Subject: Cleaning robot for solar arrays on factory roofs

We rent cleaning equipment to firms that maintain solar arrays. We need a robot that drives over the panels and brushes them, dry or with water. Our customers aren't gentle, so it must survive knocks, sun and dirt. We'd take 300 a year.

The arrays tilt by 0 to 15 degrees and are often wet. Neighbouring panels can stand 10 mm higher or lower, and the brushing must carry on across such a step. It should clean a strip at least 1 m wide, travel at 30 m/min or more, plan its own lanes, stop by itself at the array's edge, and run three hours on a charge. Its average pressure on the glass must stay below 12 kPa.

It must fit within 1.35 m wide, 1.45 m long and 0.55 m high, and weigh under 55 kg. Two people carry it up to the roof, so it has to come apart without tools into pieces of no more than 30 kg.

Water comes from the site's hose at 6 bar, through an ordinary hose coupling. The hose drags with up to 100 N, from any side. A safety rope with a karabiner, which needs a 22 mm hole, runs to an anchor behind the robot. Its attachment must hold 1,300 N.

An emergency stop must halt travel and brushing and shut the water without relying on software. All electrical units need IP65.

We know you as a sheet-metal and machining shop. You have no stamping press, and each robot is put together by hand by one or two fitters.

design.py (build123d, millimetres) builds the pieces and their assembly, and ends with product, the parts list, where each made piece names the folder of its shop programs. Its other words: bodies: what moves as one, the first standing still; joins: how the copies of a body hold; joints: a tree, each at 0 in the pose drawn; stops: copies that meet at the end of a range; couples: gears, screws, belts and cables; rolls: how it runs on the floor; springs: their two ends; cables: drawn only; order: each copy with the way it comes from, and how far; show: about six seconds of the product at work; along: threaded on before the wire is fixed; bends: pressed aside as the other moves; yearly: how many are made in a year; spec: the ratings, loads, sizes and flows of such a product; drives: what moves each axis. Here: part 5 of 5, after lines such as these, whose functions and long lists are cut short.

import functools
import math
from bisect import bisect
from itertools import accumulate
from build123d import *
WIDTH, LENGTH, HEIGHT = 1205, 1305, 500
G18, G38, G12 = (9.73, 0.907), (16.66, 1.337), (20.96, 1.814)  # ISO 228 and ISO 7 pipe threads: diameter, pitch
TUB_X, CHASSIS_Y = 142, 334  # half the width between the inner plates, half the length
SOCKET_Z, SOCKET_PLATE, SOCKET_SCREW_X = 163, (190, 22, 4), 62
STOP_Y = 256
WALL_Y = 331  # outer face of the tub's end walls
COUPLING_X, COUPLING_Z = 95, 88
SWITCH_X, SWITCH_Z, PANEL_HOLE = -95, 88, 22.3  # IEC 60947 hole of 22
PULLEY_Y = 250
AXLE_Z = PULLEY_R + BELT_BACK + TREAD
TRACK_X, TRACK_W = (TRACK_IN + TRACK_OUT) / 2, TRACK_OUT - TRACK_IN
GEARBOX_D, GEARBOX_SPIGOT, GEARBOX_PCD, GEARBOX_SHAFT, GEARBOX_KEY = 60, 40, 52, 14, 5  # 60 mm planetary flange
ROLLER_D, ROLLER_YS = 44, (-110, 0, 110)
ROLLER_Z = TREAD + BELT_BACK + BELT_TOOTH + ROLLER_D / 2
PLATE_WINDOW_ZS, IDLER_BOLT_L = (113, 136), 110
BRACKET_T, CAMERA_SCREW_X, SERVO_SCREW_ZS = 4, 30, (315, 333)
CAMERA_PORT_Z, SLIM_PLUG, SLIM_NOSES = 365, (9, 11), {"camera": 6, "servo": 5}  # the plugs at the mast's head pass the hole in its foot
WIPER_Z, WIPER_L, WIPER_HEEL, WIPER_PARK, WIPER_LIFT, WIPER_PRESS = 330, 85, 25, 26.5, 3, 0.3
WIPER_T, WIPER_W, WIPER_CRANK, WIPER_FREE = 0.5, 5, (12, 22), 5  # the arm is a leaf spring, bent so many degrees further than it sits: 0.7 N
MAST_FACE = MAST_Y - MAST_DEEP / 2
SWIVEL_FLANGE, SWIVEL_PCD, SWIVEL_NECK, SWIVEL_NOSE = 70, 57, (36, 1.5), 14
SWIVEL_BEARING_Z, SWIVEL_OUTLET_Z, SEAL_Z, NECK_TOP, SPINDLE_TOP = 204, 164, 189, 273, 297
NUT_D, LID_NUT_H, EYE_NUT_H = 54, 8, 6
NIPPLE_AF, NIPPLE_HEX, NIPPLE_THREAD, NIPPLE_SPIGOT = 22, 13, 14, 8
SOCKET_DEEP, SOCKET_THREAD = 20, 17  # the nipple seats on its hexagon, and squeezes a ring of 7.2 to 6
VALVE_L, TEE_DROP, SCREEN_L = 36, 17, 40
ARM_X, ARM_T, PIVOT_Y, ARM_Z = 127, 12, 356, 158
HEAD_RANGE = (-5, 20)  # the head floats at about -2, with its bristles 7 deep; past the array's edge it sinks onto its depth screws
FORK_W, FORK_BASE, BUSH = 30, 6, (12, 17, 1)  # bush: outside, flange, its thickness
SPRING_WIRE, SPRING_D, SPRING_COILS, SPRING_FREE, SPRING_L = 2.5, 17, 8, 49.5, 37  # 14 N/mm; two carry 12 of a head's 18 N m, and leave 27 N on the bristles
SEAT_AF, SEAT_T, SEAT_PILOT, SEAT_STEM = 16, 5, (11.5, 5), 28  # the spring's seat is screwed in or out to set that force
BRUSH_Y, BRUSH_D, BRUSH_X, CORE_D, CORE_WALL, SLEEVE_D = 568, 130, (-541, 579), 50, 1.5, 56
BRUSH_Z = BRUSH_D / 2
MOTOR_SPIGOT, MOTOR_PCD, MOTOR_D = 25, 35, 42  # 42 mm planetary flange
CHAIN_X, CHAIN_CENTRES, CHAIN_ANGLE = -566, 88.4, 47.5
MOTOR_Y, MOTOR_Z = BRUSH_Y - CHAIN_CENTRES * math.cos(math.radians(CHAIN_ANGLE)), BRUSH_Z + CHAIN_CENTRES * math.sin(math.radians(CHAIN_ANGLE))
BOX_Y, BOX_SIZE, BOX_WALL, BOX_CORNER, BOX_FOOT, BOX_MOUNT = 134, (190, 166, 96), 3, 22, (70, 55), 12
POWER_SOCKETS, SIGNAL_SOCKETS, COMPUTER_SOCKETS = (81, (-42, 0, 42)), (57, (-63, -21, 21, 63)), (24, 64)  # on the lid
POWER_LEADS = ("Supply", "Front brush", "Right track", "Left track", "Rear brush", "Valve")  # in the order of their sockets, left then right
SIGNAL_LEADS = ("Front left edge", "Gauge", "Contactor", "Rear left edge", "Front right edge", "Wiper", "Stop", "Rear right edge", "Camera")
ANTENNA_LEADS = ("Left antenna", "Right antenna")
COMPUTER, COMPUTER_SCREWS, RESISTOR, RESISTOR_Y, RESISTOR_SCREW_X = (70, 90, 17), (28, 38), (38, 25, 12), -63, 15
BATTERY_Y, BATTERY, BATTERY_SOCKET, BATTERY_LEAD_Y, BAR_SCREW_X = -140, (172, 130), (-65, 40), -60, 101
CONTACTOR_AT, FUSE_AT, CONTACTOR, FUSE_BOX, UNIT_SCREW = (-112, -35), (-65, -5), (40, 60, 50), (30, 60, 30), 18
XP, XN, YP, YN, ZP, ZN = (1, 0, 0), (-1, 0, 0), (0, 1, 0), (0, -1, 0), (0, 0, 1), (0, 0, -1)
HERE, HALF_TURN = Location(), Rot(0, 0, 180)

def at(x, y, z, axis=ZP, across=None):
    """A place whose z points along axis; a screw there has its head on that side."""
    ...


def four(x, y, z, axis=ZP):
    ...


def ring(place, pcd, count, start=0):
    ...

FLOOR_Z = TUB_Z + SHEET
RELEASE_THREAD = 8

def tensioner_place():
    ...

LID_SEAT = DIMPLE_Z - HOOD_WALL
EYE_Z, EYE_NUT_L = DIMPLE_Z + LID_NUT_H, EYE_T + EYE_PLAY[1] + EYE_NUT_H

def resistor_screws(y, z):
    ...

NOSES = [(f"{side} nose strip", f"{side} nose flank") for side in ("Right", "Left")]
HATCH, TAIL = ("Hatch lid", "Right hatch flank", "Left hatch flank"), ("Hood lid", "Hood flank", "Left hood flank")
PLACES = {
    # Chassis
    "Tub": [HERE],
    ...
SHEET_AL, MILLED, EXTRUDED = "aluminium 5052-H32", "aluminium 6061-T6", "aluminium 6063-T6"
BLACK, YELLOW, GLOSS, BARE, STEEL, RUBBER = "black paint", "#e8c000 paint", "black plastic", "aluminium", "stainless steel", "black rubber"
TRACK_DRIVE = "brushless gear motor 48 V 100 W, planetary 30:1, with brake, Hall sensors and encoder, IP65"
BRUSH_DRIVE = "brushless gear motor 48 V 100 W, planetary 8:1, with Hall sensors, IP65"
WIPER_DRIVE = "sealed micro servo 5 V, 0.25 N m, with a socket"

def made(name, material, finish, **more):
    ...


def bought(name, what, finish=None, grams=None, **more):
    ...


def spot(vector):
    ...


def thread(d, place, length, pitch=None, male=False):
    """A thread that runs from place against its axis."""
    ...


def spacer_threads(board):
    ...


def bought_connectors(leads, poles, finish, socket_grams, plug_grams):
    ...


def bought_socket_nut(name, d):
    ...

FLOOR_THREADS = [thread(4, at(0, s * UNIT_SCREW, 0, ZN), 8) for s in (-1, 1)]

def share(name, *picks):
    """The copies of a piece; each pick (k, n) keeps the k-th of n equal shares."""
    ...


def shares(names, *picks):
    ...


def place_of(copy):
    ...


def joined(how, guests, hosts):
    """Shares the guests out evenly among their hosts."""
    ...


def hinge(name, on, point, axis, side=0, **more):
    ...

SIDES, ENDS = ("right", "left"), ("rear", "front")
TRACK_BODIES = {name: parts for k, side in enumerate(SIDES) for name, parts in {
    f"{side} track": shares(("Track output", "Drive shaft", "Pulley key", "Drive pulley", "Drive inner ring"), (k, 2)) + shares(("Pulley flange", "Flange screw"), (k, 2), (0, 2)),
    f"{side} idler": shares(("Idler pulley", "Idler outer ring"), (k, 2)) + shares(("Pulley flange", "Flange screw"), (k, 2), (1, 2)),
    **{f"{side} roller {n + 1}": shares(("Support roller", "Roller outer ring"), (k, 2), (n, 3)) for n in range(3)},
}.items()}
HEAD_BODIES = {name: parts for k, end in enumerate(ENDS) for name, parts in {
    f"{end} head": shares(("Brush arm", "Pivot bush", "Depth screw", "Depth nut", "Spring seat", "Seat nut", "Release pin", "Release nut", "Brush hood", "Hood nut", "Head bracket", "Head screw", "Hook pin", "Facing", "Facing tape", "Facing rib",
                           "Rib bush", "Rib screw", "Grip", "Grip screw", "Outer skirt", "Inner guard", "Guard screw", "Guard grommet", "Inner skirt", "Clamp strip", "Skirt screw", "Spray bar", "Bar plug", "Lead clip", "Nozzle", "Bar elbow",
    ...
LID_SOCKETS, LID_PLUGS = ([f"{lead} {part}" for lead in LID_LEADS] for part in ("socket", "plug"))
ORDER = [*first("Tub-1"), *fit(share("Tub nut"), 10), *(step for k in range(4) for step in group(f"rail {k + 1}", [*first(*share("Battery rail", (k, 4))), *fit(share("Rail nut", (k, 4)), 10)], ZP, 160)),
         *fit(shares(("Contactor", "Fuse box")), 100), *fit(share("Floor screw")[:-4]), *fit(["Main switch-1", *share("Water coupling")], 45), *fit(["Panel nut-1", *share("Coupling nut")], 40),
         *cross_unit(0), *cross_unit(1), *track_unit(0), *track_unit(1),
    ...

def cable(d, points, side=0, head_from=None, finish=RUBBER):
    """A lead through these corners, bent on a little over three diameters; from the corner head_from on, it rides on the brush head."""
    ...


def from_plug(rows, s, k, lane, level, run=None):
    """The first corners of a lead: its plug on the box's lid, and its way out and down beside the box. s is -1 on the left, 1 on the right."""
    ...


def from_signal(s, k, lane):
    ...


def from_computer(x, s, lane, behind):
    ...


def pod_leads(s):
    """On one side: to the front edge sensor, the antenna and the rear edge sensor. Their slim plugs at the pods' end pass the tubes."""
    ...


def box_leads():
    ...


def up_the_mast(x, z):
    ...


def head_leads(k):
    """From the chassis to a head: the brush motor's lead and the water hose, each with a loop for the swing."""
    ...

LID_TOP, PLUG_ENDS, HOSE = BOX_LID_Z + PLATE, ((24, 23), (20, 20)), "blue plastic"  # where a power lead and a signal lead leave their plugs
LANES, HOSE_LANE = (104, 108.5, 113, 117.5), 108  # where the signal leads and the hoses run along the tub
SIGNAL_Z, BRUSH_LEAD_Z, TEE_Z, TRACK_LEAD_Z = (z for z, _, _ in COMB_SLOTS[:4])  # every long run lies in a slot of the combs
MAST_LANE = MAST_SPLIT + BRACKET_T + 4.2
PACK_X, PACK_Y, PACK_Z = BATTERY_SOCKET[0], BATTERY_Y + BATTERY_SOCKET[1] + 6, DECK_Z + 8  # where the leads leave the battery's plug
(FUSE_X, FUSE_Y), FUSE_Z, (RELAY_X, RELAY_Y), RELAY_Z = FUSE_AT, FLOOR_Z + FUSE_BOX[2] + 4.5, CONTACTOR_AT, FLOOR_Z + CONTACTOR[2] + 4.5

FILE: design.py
CABLES = [
    cable(8, [(PACK_X + 3, PACK_Y, PACK_Z), (PACK_X + 3, BATTERY_LEAD_Y, PACK_Z), (PACK_X + 3, BATTERY_LEAD_Y, 140), (FUSE_X, FUSE_Y - 21, 100), (FUSE_X, FUSE_Y - 21, FUSE_Z + 3.5)]),
    cable(8, [(FUSE_X - 5.5, FUSE_Y + 21, FUSE_Z), (-105.5, FUSE_Y + 21, FUSE_Z), (-105.5, 110, FUSE_Z), (-105.5, 180, TEE_Z), (-105.5, 228, TEE_Z), (SWITCH_X - 4, 262, 126), (SWITCH_X + 5, 302, 126), (SWITCH_X + 5, 302, SWITCH_Z + 9)]),
    cable(8, [(SWITCH_X - 5, 302, SWITCH_Z + 9), (SWITCH_X - 5, 302, 126), (SWITCH_X - 14, 262, 126), (-114, 228, TEE_Z), (-114, 180, TEE_Z), (-114, 110, RELAY_Z), (-114, RELAY_Y + 26.5, RELAY_Z)]),
    cable(8, [*from_plug(POWER_SOCKETS, -1, 0, 134.5, RELAY_Z, 129), (-129, RELAY_Y + 15, RELAY_Z), (RELAY_X - 3, RELAY_Y - 16.5, RELAY_Z)]),
    cable(7, [*from_plug(POWER_SOCKETS, -1, 2, 132.5, TRACK_LEAD_Z, 121.5), (-121.5, -PULLEY_Y, TRACK_LEAD_Z), (-85, -PULLEY_Y, AXLE_Z), (TUB_X - 202, -PULLEY_Y, AXLE_Z)]),
    cable(7, [*from_plug(POWER_SOCKETS, 1, 0, 129.5, FUSE_Z), (129.5, PULLEY_Y, FUSE_Z), (202 - TUB_X, PULLEY_Y, AXLE_Z)]),
    *(cable(6, [*from_plug(POWER_SOCKETS, s, 1, lane, BRUSH_LEAD_Z, run), (s * run, s * 265, BRUSH_LEAD_Z), (s * 95, s * 322, SOCKET_Z), (s * 7, s * 322, SOCKET_Z)]) for s, lane, run in ((-1, 127.5, 123), (1, 130, 130))),
    cable(5, [*from_plug(POWER_SOCKETS, 1, 2, 123, BRUSH_LEAD_Z), (123, 20, BRUSH_LEAD_Z), (85, 20, BRUSH_LEAD_Z), (60, 0, SWIVEL_OUTLET_Z - 22), (35, 0, SWIVEL_OUTLET_Z - 22)]),
    cable(4, [*from_computer(0, 1, 1, 19), (LANES[1], -220, SIGNAL_Z), *up_the_mast(6.8, 140), (6.8, MAST_LANE, 335), (0, MAST_LANE, CAMERA_PORT_Z - 14), (0, MAST_LANE, CAMERA_PORT_Z - SLIM_PLUG[0] / 2)]),
    cable(3, [*from_signal(1, 1, 0), (LANES[0], -212, SIGNAL_Z), *up_the_mast(-6, 128), (0, MAST_LANE, 305), (0, MAST_LANE, sum(SERVO_SCREW_ZS) / 2 - SLIM_PLUG[0] / 2)]),
    cable(4, [*from_signal(1, 2, 3), (LANES[3], STOP_Y, SIGNAL_Z), (90, STOP_Y, SIGNAL_Z), (40, STOP_Y, 160), (10, STOP_Y, 160)]),
    cable(4, [*from_signal(-1, 1, 0), (-LANES[0], BATTERY_LEAD_Y, SIGNAL_Z), (PACK_X - 8, BATTERY_LEAD_Y, SIGNAL_Z), (PACK_X - 8, BATTERY_LEAD_Y, PACK_Z), (PACK_X - 8, PACK_Y, PACK_Z)]),
    cable(4, [*from_signal(-1, 2, 1), (-LANES[1], 30, SIGNAL_Z), (-LANES[1] - 2, 10, BRUSH_LEAD_Z + 2), (RELAY_X - 3, -10, BRUSH_LEAD_Z), (RELAY_X - 3, RELAY_Y, BRUSH_LEAD_Z), (RELAY_X - 3, RELAY_Y, FLOOR_Z + CONTACTOR[2])]),
    cable(4, [(RELAY_X + CONTACTOR[0] / 2, FUSE_Y - 15, 50), (FUSE_X - FUSE_BOX[0] / 2, FUSE_Y - 15, 50)]),
    *box_leads(), *pod_leads(-1), *pod_leads(1), *head_leads(0), *head_leads(1),
    *(cable(8, [(s * 20, 0, TEE_Z), (s * HOSE_LANE, 0, TEE_Z), (s * HOSE_LANE, s * 235, TEE_Z), (s * COUPLING_X, s * 280, COUPLING_Z), (s * COUPLING_X, s * (WALL_Y - 18), COUPLING_Z)], finish=HOSE) for s in (1, -1)),
]

product = {
    "name": "Solar panel cleaning robot",
    "yearly": 300,
    "pieces": {
        **made("Tub", SHEET_AL, BLACK),
        **bought("Tub nut", "CLINCH M4"),
        **made("Battery rail", SHEET_AL, BARE),
        **bought("Rail nut", "CLINCH M4"),
        **bought("Floor screw", "ISO7380 M4x6"),
        **bought("Contactor", "sealed contactor 48 V 40 A, two poles, 12 V coil", "black plastic", 170, threads=FLOOR_THREADS),
        **bought("Fuse box", "sealed fuse holder with 58 V fuses of 25 A and 3 A, and minus stud", "black plastic", 60, threads=FLOOR_THREADS),
        **bought("Rubber mount", "rubber mount 12 x 12, M4 inside at both ends", "black rubber", 4, threads=[thread(4, HERE * Pos(0, 0, z), 5.5) for z in (5.5, BOX_MOUNT)]),
        **bought("Main switch", "main switch 48 V 40 A, two poles, 22 mm, IP65", "red plastic", 70, threads=[thread(22, HERE, 14, 1, male=True)]),
        **bought("Panel nut", "ring nut M22 x 1", "black plastic", 2, threads=[thread(22, Pos(0, 0, 5), 5, 1)]),
        **bought("Water coupling", "bulkhead push-in union for 8 mm tube, M16 x 1", STEEL, 26, material="brass", threads=[thread(16, HERE, 20, 1, male=True)]),
        **bought("Coupling nut", "lock nut M16 x 1", STEEL, 8, material="brass", threads=[thread(16, Pos(0, 0, 5), 5, 1)]),
        **made("Rear cross member", EXTRUDED, BLACK),
        **made("Front cross member", EXTRUDED, BLACK),
        **made("Pivot bracket", MILLED, BLACK),
        **bought("Fork screw", "ISO7380 M4x12"),
        **bought("Buffer", "FOOT 10x3"),
        **made("Socket plate", MILLED, BLACK),
        **bought("Thumb screw", "knurled thumb screw DIN 464 M4 x 8", STEEL, 7, material="stainless steel", threads=[thread(4, HERE, 8, male=True)]),
        **bought("Head socket", "panel socket M16 with a flat, 3 x 16 A + 5 signal pins, IP67", "black plastic", 20, threads=[thread(16, HERE, 10, 1.5, male=True)]),
        **bought_socket_nut("Head socket nut", 16),
        **bought("Head plug", "angled push-pull plug, 3 x 16 A + 5 signal pins, keyed, IP67", "black plastic", 25),
        **bought("Wall screw", "ISO7380 M3x8"),
        **bought("Member screw", "ISO7380 M5x16"),
        **bought("Side screw", "ISO7380 M4x8"),
        **bought("Deck side screw", "ISO7380 M4x10"),
        **bought("Deck nut", "CLINCH M4"),
        **made("Deck", SHEET_AL, BLACK),
        **bought("Deck screw", "ISO7380 M4x8"),
        **bought("Ledge screw", "ISO10642 M3x6"),
        **made("Deck beam", SHEET_AL, BARE),
        **bought("Beam nut", "CLINCH M5"),
        **bought("Beam screw", "ISO7380 M5x12"),
        **bought("Deck magnet", "MAGNET 10x3"),
        **bought("Hood peg", "ISO7380 M4x6"),
        **bought("Stop button", "emergency stop button 22 mm, two NC contacts, IP65", "red plastic", 45, threads=[thread(22, HERE, 16, 1, male=True)]),
        **bought("Battery", "lithium battery 48 V 16 Ah with protection board, thermistor and CAN gauge, IP65", "dark grey plastic", 4300),
        **bought("Battery plug", "keyed and latching battery plug, 2 x 40 A + 3 CAN pins", "black plastic", 15),
        **made("Battery bar", SHEET_AL, BARE),
        **bought("Battery pad", "self-adhesive EPDM foam tape 18 x 4.2", RUBBER, 2, material="foam"),
        **made("Cable comb", "ASA", GLOSS),
        **bought("Comb screw", "TAPPING 4.2x16"),
        **made("Control box", EXTRUDED, BARE),
        **made("Box gasket", "foam", RUBBER),
        **bought("Gasket stop", "spacer 4.3 x 7 x 2", STEEL, 0.4, material="stainless steel"),
        **made("Box end", MILLED, BARE),
        **bought("Box vent", "membrane vent M12, IP67", GLOSS, 3, threads=[thread(12, HERE, 6, 1.5, male=True)]),
        **made("Box lid", MILLED, BARE),
        **bought("Box screw", "ISO7380 M4x16"),
        **bought_connectors(POWER_LEADS, "3 x 30 A + 9 signal pins", GLOSS, 18, 25),
        **bought_connectors(SIGNAL_LEADS, "6 x 4 A", GLOSS, 8, 10),
        **bought_connectors(ANTENNA_LEADS, "coaxial, 50 ohm", STEEL, 12, 14),
        **bought_socket_nut("Power socket nut", 16),
        **bought_socket_nut("Signal socket nut", 12),
        **made("Driver board", "FR4", "green"),
        **made("Controller board", "FR4", "green"),
        **bought("Controller spacer", "hexagon spacer M3 x 20, tapped at both ends", STEEL, 3.5, material="brass", threads=spacer_threads("controller")),
        **bought("Driver spacer", "hexagon spacer M3 x 45, tapped at both ends", STEEL, 9, material="brass", threads=spacer_threads("driver")),
        **bought("Board screw", "ISO7380 M3x6"),
        **bought("Computer", "vision computer 12 V 10 W with CAN, radio and GNSS receiver, on its heat spreader", "black paint", 130, threads=[thread(3, p, 8) for p in four(*COMPUTER_SCREWS, 0)]),
        **bought("Computer screw", "sealing screw M3 x 8 with an O-ring under its head", STEEL, 0.7, material="stainless steel", threads=[thread(3, HERE, 8, male=True)]),
        **bought("Brake resistor", "thick-film brake resistor 10 ohm, 200 W on its heat sink for seconds, with a 130 C thermal fuse", GLOSS, 30, threads=[thread(3, p, 8) for p in resistor_screws(0, 0)]),
        **bought("Lid screw", "sealing screw M3 x 8 with an O-ring under its head", STEEL, 0.7, material="stainless steel", threads=[thread(3, HERE, 8, male=True)]),
        **bought("Mount screw", "sealing screw M4 x 8 with an O-ring under its head", STEEL, 1.3, material="stainless steel", threads=[thread(4, HERE, 8, male=True)]),
        **made("Inner plate", MILLED, BLACK),
        **made("Outer plate", MILLED, BLACK),
        **made("Side guard", SHEET_AL, BLACK),
        **bought("Side guard screw", "ISO7380 M4x6"),
        **bought("Carrying handle", "bridge handle, holes 120 apart for M6, 1500 N", GLOSS, 60, material="PA6-GF30"),
        **bought("Handle nut", "CLINCH M6"),
        **bought("Handle screw", "ISO4762 M6x20"),
        **bought("Track motor", TRACK_DRIVE, "black paint", 1650, threads=[thread(5, p, 10) for p in ring(HERE, GEARBOX_PCD, 4, 45)]),
        **bought("Track output", TRACK_DRIVE, STEEL, 60),
        **made("Drive housing", MILLED, BARE),
        **bought("Gearbox screw", "ISO7380 M5x20"),
        **bought("Housing screw", "ISO7380 M5x12"),
        **bought("Drive outer ring", "BEARING 6805"),
        **bought("Drive inner ring", "BEARING 6805"),
        **made("Drive shaft", "aluminium 7075-T6", BARE),
        **bought("Pulley key", "parallel key DIN 6885 A 6 x 6 x 28", STEEL, 8, material="stainless steel"),
        **made("Drive pulley", EXTRUDED, BARE),
        **made("Idler pulley", EXTRUDED, BARE),
        **made("Pulley flange", SHEET_AL, BARE),
        **bought("Flange screw", "ISO7380 M4x12"),
        **made("Idler axle", "aluminium 7075-T6", BARE),
        **bought("Idler outer ring", "BEARING 6002"),
        **bought("Idler inner ring", "BEARING 6002"),
        **made("Tension yoke", SHEET_AL, BARE),
        **made("Track post", MILLED, BARE),
        **bought("Jack screw", "ISO4017 M6x55"),
        **bought("Jack nut", "ISO4032 M6"),
        **bought("Axle screw", "flanged button screw ISO 7380-2 M6 x 16", STEEL, 5, material="stainless steel", threads=[thread(6, HERE, 16, male=True)]),
        **bought("Idler bolt", "carriage bolt DIN 603 M6 x 110", STEEL, 27, material="stainless steel", threads=[thread(6, Pos(0, 0, 18 - IDLER_BOLT_L), 18, male=True)]),
        **bought("Idler nut", "flanged lock nut DIN 6926 M6", STEEL, 4, material="stainless steel", threads=[thread(6, Pos(0, 0, 7.3), 7.3)]),
        **made("Roller axle", "aluminium 7075-T6", BARE),
        **made("Support roller", "acetal (POM)", GLOSS),
        **bought("Roller outer ring", "BEARING 608"),
        **bought("Roller inner ring", "BEARING 608"),
        **bought("Roller spacer", "spacer sleeve 8.2 x 12 x 18", GLOSS, 1.2, material="PA6"),
        **bought("Roller screw", "ISO10642 M4x12"),
        **bought("Track belt", "timing belt T10 x 1380 x 60 with a K13 guide and 8 mm Shore A35 tread", RUBBER, 830, material="rubber"),
        **made("Track cover", SHEET_AL, BLACK),
        **bought("Cover nut", "CLINCH M4"),
        **bought("Cover screw", "ISO10642 M4x8"),
        **bought("Hub cap", "rubber blanking plug for a 40 mm hole", RUBBER, 3, material="rubber"),
        **bought("Lead tube", "polyamide tube 14 x 12, 102 long", GLOSS, 5, material="PA6"),
        **made("Left sole", SHEET_AL, BLACK),
        **made("Right sole", SHEET_AL, BLACK),
        **bought("Sole screw", "ISO7380 M4x6"),
        **bought("Edge sensor", "ultrasonic edge sensor M18, 12 V, 30 to 300 mm, IP67", GLOSS, 25, threads=[thread(18, Pos(0, 0, 16), 24, 1, male=True)]),
        **bought("Sensor nut", "sensor nut M18 x 1", GLOSS, 2, threads=[thread(18, Pos(0, 0, 4), 4, 1)]),
        **made("Front left pod", "ASA", GLOSS),
        **made("Rear left pod", "ASA", GLOSS),
        **made("Front right pod", "ASA", GLOSS),
        **made("Rear right pod", "ASA", GLOSS),
        **bought("Pod screw", "TAPPING 4.2x22"),
        **bought("Nose screw", "ISO7380 M3x6"),
        **bought("Antenna", "helical GNSS and radio antenna 37 x 90, M12 stud, IP67", GLOSS, 55, threads=[thread(12, HERE, 13, 1.75, male=True)]),
        **bought("Antenna nut", "ISO4035 M12"),
        **made("Mast foot", MILLED, BLACK),
        **made("Mast post", EXTRUDED, BLACK),
        **bought("Post screw", "ISO10642 M4x16"),
        **bought("Foot screw", "ISO7380 M4x12"),
        **bought("Mast grommet", "split grommet 14 x 10 for 4 mm", RUBBER, 1, material="rubber"),
        **made("Camera bracket", SHEET_AL, BARE),
        **bought("Bracket screw", "ISO7380 M4x16"),
        **bought("Camera", "sealed stereo camera, 90 mm base, USB 5 V 1.5 W, with a socket, IP67", GLOSS, 90, threads=[thread(3, at(s * CAMERA_SCREW_X, 0, 0, ZN), 8) for s in (-1, 1)]),
        **bought("Wiper servo", WIPER_DRIVE, GLOSS, 16, threads=[thread(3, at(0, z - WIPER_Z, 0, ZN), 8) for z in SERVO_SCREW_ZS]),
        **bought("Servo output", WIPER_DRIVE, STEEL, 3, threads=[thread(3, Pos(0, 0, WIPER_T - 0.1), 7.4)]),
        **bought("Camera screw", "ISO7380 M3x10"),
        **bought("Camera end plug", "keyed miniature plug, 9 across, side entry, 5 pins, IP67", GLOSS, 2),
        **bought("Servo end plug", "keyed miniature plug, 9 across, side entry, 3 pins, IP67", GLOSS, 2),
        **made("Mast front", "ASA", GLOSS),
        **made("Mast back", "ASA", GLOSS),
        **bought("Window tape", "double-sided acrylic foam tape 1.1 thick, die-cut frame 156 x 41 x 6", RUBBER, 2, material="foam"),
        **bought("Window", "toughened cover glass 156 x 41 x 2 with black border", "black glass", 30, material="glass"),
        **bought("Shell screw", "TAPPING 2.9x22"),
        **made("Wiper arm", "stainless spring steel 301", "blackened steel", flexible=True),
        **made("Wiper saddle", "rubber EPDM", RUBBER),
        **made("Wiper spine", "stainless steel 304", "blackened steel"),
        **made("Wiper blade", "rubber EPDM", RUBBER),
        **bought("Wiper screw", "ISO7380 M3x6"),
        **{name: piece for lid, *flanks in (*NOSES, HATCH, TAIL) for part in (lid, *flanks) for name, piece in made(part, "ASA", BLACK if part == lid else YELLOW).items()},
        **made("Hood foot", "ASA", GLOSS),
        **bought("Foot magnet", "MAGNET 10x3"),
        **made("Lid nut", MILLED, BARE, threads=[thread(SWIVEL_NECK[0], Pos(0, 0, LID_NUT_H), LID_NUT_H, SWIVEL_NECK[1])]),
        **made("Rope eye", "stainless steel 304", STEEL),
        **made("Eye nut", MILLED, BARE, threads=[thread(SWIVEL_NECK[0], Pos(0, 0, EYE_NUT_L), EYE_NUT_L, SWIVEL_NECK[1])]),
        **made("Swivel base", MILLED, BARE),
        **made("Swivel housing", MILLED, BARE, threads=[thread(SWIVEL_NECK[0], Pos(0, 0, NECK_TOP), NECK_TOP - LID_SEAT - 3, SWIVEL_NECK[1], male=True)]),
        **bought("Swivel nut", "CLINCH M5"),
        **bought("Swivel screw", "ISO7380 M5x25"),
        **made("Spindle", "stainless steel 303", STEEL, threads=[thread(G12[0], Pos(0, 0, SPINDLE_TOP), SOCKET_THREAD, G12[1])]),
        **bought("Swivel outer ring", "BEARING 6804"),
        **bought("Swivel inner ring", "BEARING 6804"),
        **made("Swivel spacer", MILLED, BARE),
        **bought("Circlip", "circlip DIN 471 20", STEEL, 1, material="spring steel", flexible=True),
        **bought("Swivel seal", "ORING 11x2"),
        **bought("Pipe seal", "EPDM sealing ring 18 x 12 x 7.2", RUBBER, 1, material="rubber EPDM"),
        **made("Pipe nipple", "stainless steel 304", STEEL, threads=[thread(G12[0], Pos(0, 0, NIPPLE_HEX + NIPPLE_THREAD), NIPPLE_THREAD - 3, G12[1], male=True)]),
        **made("Water pipe", "stainless steel 304", STEEL),
        **bought("Inlet elbow", "elbow G1/2 with hose coupling plug", STEEL, 130, material="stainless steel", threads=[thread(G12[0], Pos(0, 0, 11), 11, G12[1])]),
        **bought("Strainer", "push-in inlet screen 10 x 40, 100 mesh", STEEL, 3, material="stainless steel"),
        **bought("Water valve", "solenoid valve G3/8, 12 V 5 W, 10 bar, IP65", GLOSS, 110, threads=[thread(G38[0], Pos(0, 0, z), 9, G38[1], male=True) for z in (9, -VALVE_L)]),
        **bought("Water tee", "push-in tee, G3/8 to two 8 mm tubes", GLOSS, 25, threads=[thread(G38[0], Pos(0, 0, 10), 10, G38[1])]),
        **made("Brush arm", MILLED, BARE),
        **bought("Pivot bush", "flanged polymer bush 10 x 12 x 6.5", "dark grey plastic", 1, material="acetal (POM)"),
        **made("Pivot pin", "stainless steel 303", STEEL),
        **bought("Pivot clip", "DIN6799 8"),
        **bought("Depth screw", "ISO4017 M6x65"),
        **bought("Depth nut", "ISO4032 M6"),
        **made("Balance spring", "stainless steel 304", STEEL),
        **made("Spring seat", "stainless steel 303", STEEL, threads=[thread(6, Pos(0, 0, SEAT_T + SEAT_STEM), SEAT_STEM - 2, male=True)]),
        **bought("Seat nut", "ISO4032 M6"),
        **made("Release pin", "stainless steel 303", STEEL, threads=[thread(6, Pos(0, 0, -FORK_W), RELEASE_THREAD, male=True)]),

        **bought("Release nut", "knurled sleeve nut M6, 15 x 28", STEEL, 26, material="stainless steel", threads=[thread(6, Pos(0, 0, 12), 12)]),
        **made("Brush hood", EXTRUDED, BLACK),
        **bought("Hood nut", "CLINCH M5"),
        **made("Head bracket", MILLED, BARE),
        **bought("Head screw", "ISO7380 M5x12"),
        **bought("Hook pin", "ISO2338 8x30"),
        **made("Facing", "ASA", YELLOW),
        **bought("Facing tape", "double-sided acrylic foam tape 19 x 1.1, 500 long", "grey rubber", 8, material="foam"),
        **made("Facing rib", "ASA", GLOSS),
        **bought("Rib bush", "shoulder washer 4.3 x 6 x 2.2, flange 16", GLOSS, 0.4, material="PA6"),
        **bought("Rib screw", "TAPPING 4.2x16"),
        **made("Grip", "PA6-GF30", GLOSS),
        **bought("Grip screw", "TAPPING 4.2x13"),
        **made("Outer skirt", "rubber EPDM", RUBBER),
        **made("Inner guard", SHEET_AL, "grey paint"),
        **bought("Guard screw", "ISO7380 M4x6"),
        **bought("Guard grommet", "split grommet 14 x 10 for 1.5 mm", RUBBER, 1, material="rubber"),
        **made("Inner skirt", "rubber EPDM", "grey rubber"),
        **made("Clamp strip", SHEET_AL, BARE),
        **bought("Skirt screw", "ISO7380 M4x8"),
        **made("Spray bar", EXTRUDED, BARE),
        **bought("Bar plug", "ISO4026 M6x6"),
        **bought("Lead clip", "bonded stand-off snap clip for 6 mm", GLOSS, 1, material="PA6"),
        **bought("Nozzle", "flat fan nozzle R1/8 taper, 120 degrees, 1.1 mm", STEEL, 6, material="stainless steel", threads=[thread(G18[0], HERE, 6.5, G18[1], male=True)]),
        **bought("Bar elbow", "push-in swivel elbow, G1/8 to 8 mm tube", GLOSS, 10, threads=[thread(G18[0], HERE, 5.5, G18[1], male=True)]),
        **made("End plate", MILLED, BLACK),
        **bought("End screw", "ISO7380 M5x16"),
        **bought("Bar screw", "ISO7380 M6x16"),
        **made("Brush housing", "acetal (POM)", GLOSS),
        **bought("Bearing screw", "ISO7380 M4x14"),
        **bought("Brush outer ring", "BEARING 6002"),
        **bought("Brush inner ring", "BEARING 6002"),
        **made("Brush core", EXTRUDED, BARE),
        **bought("Bristle sleeve", "brush sleeve 130 x 1120, PBT 0.25 bristles in a PP tube, slotted at one end", "light grey plastic", 750, material="PP"),
        **made("Idle stub", MILLED, BARE),
        **made("Drive stub", MILLED, BARE),
        **bought("Stub seal", "V-ring V-20A", RUBBER, 1, material="rubber"),
        **bought("Core screw", "ISO4762 M5x12"),
        **made("Motor plate", MILLED, BARE),
        **bought("Plate screw", "ISO7380 M4x10"),
        **bought("Brush motor", BRUSH_DRIVE, "black paint", 820, threads=[thread(4, p, 10) for p in ring(HERE, MOTOR_PCD, 4)]),
        **bought("Brush output", BRUSH_DRIVE, STEEL, 15),
        **bought("Motor screw", "ISO4017 M4x16"),
        **made("Motor sprocket", "stainless steel 303", STEEL),
        **made("Brush sprocket", "stainless steel 303", STEEL),
        **bought("Brush key", "parallel key DIN 6885 A 5 x 5 x 12", STEEL, 2, material="stainless steel"),
        **bought("Motor set screw", "ISO4026 M4x5"),
        **bought("Brush set screw", "ISO4026 M4x5"),
        **bought("Chain", "roller chain 05B-1, 38 links, stainless, greased", STEEL, 55, material="stainless steel"),
        **made("Chain eccentric", MILLED, BARE),
        **bought("Guide outer ring", "BEARING 6805"),
        **bought("Guide inner ring", "BEARING 6805"),
        **made("Chain guide", "acetal (POM)", GLOSS),
        **bought("Eccentric bolt", "ISO4017 M6x20"),
        **made("Chain cover", SHEET_AL, BLACK),
        **bought("Case screw", "ISO7380 M4x8"),
    },
    "bodies": {
        "chassis": ["Tub-1"],
        **TRACK_BODIES,
        **HEAD_BODIES,
        "swivel": shares(("Spindle", "Swivel inner ring", "Swivel spacer", "Circlip", "Swivel seal", "Pipe seal", "Pipe nipple", "Water pipe", "Inlet elbow", "Strainer")),
        "wiper": shares(("Servo output", "Wiper arm", "Wiper saddle", "Wiper spine", "Wiper blade", "Wiper screw")),
        "rope eye": ["Rope eye-1"],
    },
    "joins": [
        *(join for guest, host in (("Tub nut", "Tub"), ("Rail nut", "Battery rail"), ("Swivel nut", "Deck beam"), ("Beam nut", "Deck beam"), ("Deck nut", "Deck"), ("Cover nut", "Track cover"), ("Hood nut", "Brush hood"), ("Pivot bush", "Brush arm"),
                                   ("Hook pin", "Head bracket"), ("Idler outer ring", "Idler pulley"), ("Roller outer ring", "Support roller"),
                                   ("Swivel outer ring", "Swivel housing"), ("Drive inner ring", "Drive shaft"), ("Idler inner ring", "Idler axle"), ("Roller inner ring", "Roller axle"), ("Swivel inner ring", "Spindle"),
                                   ("Battery plug", "Battery"), ("Head plug", "Head socket"), *zip(LID_PLUGS, LID_SOCKETS), ("Camera end plug", "Camera"), ("Servo end plug", "Wiper servo"),
                                   ("Strainer", "Inlet elbow"), ("Handle nut", "Outer plate"), ("Guide outer ring", "Chain guide"), ("Guide inner ring", "Chain eccentric"), ("Stub seal", "Drive stub"))
          for join in joined("press", share(guest), share(host))),
        *(join for k in range(2) for join in joined("press", share("Brush inner ring", (k, 2)), shares(("Idle stub", "Drive stub"), (k, 2)))),
        *joined("press", share("Hub cap"), share("Drive housing")[1::2]),
        *(join for guest, host in (("Facing", "Facing tape"), ("Facing tape", "Brush hood"), ("Facing rib", "Facing"), ("Lead clip", "Brush hood"), ("Battery pad", "Battery bar"), ("Window", "Window tape"), ("Window tape", "Mast front"),
                                    ("Wiper saddle", "Wiper arm"), ("Wiper spine", "Wiper saddle"), ("Wiper blade", "Wiper spine"), ("Buffer", "Pivot bracket"), ("Lead tube", "Inner plate"),
                                    ("Idle stub", "Brush core"), ("Drive stub", "Brush core"), ("Foot magnet", "Hood foot"), ("Deck magnet", "Deck"),
                                    *((flank, lid) for lid, *flanks in (*NOSES, HATCH, TAIL) for flank in flanks), *((flank, "Deck") for _, flank in NOSES)) for join in joined("glue", share(guest), share(host))),
        *joined("glue", share("Hood foot"), shares((*HATCH[1:], *TAIL[1:]))),
        *joined("magnet", share("Foot magnet"), share("Deck magnet")),
        *joined("weld", share("Pipe nipple"), share("Water pipe")),
    ],
    "joints": [  # the idlers' 20 mm of tensioning, the springs' seats and the chains' eccentrics are set once and clamped, and are no joints here
        *(joint for k, side in enumerate(SIDES) for joint in (
            hinge(f"{side} track", "chassis", (TRACK_X, -PULLEY_Y, AXLE_Z), XP, k),
            hinge(f"{side} idler", "chassis", (TRACK_X, PULLEY_Y, AXLE_Z), XP, k),
            *(hinge(f"{side} roller {n + 1}", "chassis", (TRACK_X, y, ROLLER_Z), XP, k) for n, y in enumerate(ROLLER_YS)))),
        *(joint for k, end in enumerate(ENDS) for joint in (
            hinge(f"{end} head", "chassis", (0, PIVOT_Y, ARM_Z), XP, k, range=list(HEAD_RANGE), holds_by="load"),
            hinge(f"{end} brush", f"{end} head", (0, BRUSH_Y, BRUSH_Z), XP, k),
            hinge(f"{end} brush motor", f"{end} head", (CHAIN_X, MOTOR_Y, MOTOR_Z), XP, k),
            hinge(f"{end} chain guide", f"{end} head", tensioner_place().position, XP, k))),
        hinge("swivel", "chassis", (0, 0, SWIVEL_BEARING_Z), ZP),
        hinge("rope eye", "chassis", (0, 0, EYE_Z), ZP),
        hinge("wiper", "chassis", (0, MAST_FACE, WIPER_Z), YN, range=[0, 180 - 2 * WIPER_PARK]),
    ],
    "stops": [{"joint": f"{end} head", "at": angle, "between": [share(name, (k, 2))[0] for name in pair]}
              for k, end in enumerate(ENDS) for angle, pair in zip(HEAD_RANGE, (("Depth screw", "Pivot bracket"), ("Brush arm", "Pivot bracket")))],
    "bends": [list(pair) for pair in zip(share("Buffer"), share("Brush arm"))],
    "springs": [{"copy": copy, "from": ["chassis", spot(place_of(copy).position)], "to": [f"{end} head", spot((place_of(copy) * Pos(0, 0, SPRING_L)).position)]}
                for k, end in enumerate(ENDS) for copy in share("Balance spring", (k, 2))],
    "couples": [
        *({"follows": f"{side} idler", "drive": f"{side} track", "between": shares(("Idler pulley", "Drive pulley"), (k, 2)), "belt": f"Track belt-{k + 1}"} for k, side in enumerate(SIDES)),
        *({"follows": f"{side} roller {n + 1}", "drive": f"{side} track", "between": [f"Support roller-{3 * k + n + 1}", f"Drive pulley-{k + 1}"], "belt": f"Track belt-{k + 1}"} for k, side in enumerate(SIDES) for n in range(3)),
        *({"follows": f"{end} brush motor", "drive": f"{end} brush", "between": shares(("Motor sprocket", "Brush sprocket"), (k, 2)), "belt": f"Chain-{k + 1}"} for k, end in enumerate(ENDS)),
        *({"follows": f"{end} chain guide", "drive": f"{end} brush", "between": shares(("Chain guide", "Brush sprocket"), (k, 2)), "belt": f"Chain-{k + 1}", "crossed": True} for k, end in enumerate(ENDS)),
    ],
    "rolls": {"along": list(YN), "wheels": [[f"{side} track", f"Drive pulley-{k + 1}"] for k, side in enumerate(SIDES)]},
    "drives": [
        *({"joint": f"{side} track", "by": shares(("Track motor", "Track output"), (k, 2)), "rated": 8, "peak": 20, "speed": 600, "brake": True} for k, side in enumerate(SIDES)),
        *({"joint": f"{end} brush", "by": shares(("Brush motor", "Brush output"), (k, 2)), "rated": 3.5, "peak": 8, "speed": 1420, "brake": False} for k, end in enumerate(ENDS)),
        {"joint": "wiper", "by": ["Wiper servo-1", "Servo output-1"], "rated": 0.1, "peak": 0.25, "speed": 300, "brake": False},
    ],
    # Rails. 48 V, 11 A and 28 A for seconds: battery, 25 A fuse, main switch, contactor, driver board (2 x 2.5 mm2).
    #   48 V, 2 A: from the contactor's line side through the 3 A fuse, then in the coil's cable to the controller board. Both boards measure their 48 V.
    #   Precharge: the controller feeds the driver's 48 V through 47 ohm and the link (1.2 A at most), and closes the contactor only when both readings agree.
    #   Each bridge has 330 uF, 100 V and a ceramic at each phase. All parts on the 48 V stand 100 V; the clamps end at 94 V.
    #   Each board makes its own 12 V (1 A), 5 V and 3.3 V; the computer has a second 12 V, 1 A from the controller. 12 V: edge sensors, contactor coil, valve, gate drivers. 5 V: servo, Hall sensors, encoders.
    #   CAN joins the boards, the computer and the pack's gauge (4 mm). From 57.6 V a comparator switches the brake resistor across the bridges, 330 W at most.
    #   The resistor has a slow 3 A fuse on the board, and a thermal fuse of its own.
    # Track motors, 7 A peak: bridges 1 and 3 of the driver board, each with a 48 V brake output behind a 0.5 A fuse, and filtered Hall and encoder inputs, on one 7 mm hybrid cable.
    # Brush motors, 7 A peak: bridges 2 and 4, with filtered Hall inputs, on 6 mm cables through the head's socket and plug. Valve: a low-side switch of the driver board (5 mm).
    # Stop button (4 mm): one contact lies in series with the contactor's coil, and the controller reads it. The other feeds the gate drivers, the valve and a
    #   transistor in series with each brake, so it stops the bridges, sets the brakes and shuts the water without any processor.
    # Edge sensors: four inputs of the controller (4 mm). Wiper: its PWM output (3 mm). Camera (USB, 4 mm) and antennas (3 mm coax): the computer.
    # Every lead ends at the box in a plug of its own coding, and lies in the combs on its way. Camera and servo have a slim plug at their end too.
    "cables": CABLES,
    "order": ORDER,
    "show": [
        {"move": {"roll": 600, "rear brush": 1080, "front brush": 1080, "swivel": 25, "rope eye": 40}, "seconds": 2.5, "steady": True},
        {"move": {"rear head": 15, "front head": 15, "wiper": 127}, "seconds": 0.8},
        {"move": {"rear head": 0, "front head": 0, "wiper": 0}, "seconds": 0.7},
        {"move": {"roll": 0, "rear brush": 2160, "front brush": 2160, "swivel": -90, "rope eye": -120}, "seconds": 2.5, "steady": True},
    ],
    "spec": {
        "size": [WIDTH, LENGTH, HEIGHT],
        "grams": 44000,
        "volts": 48, "watts": 230, "ip": 65, "run_hours": 3,  # IP65 holds for the control box and each electric unit; the tub is open and drains
        "flows": [{"of": "water", "bar": 6, "in": spot((PLACES["Inlet elbow"][0] * Pos(0, 54, 22)).position), "out": spot((PLACES["Water tee"][0] * at(0, 0, TEE_DROP, XP) * Pos(0, 0, 20)).position), "bore": 5}],  # as far as the tee; two hoses lead on to the spray bars
        "loads": [{"on": "Inlet elbow-1", "newtons": 100, "way": list(YP)}, {"in": "Water pipe-1", "bar": 6}, {"on": "Rope eye-1", "newtons": 1300, "way": list(YP)},
                  {"on": "Carrying handle-1", "newtons": 480, "way": list(ZP)}],
    },
}
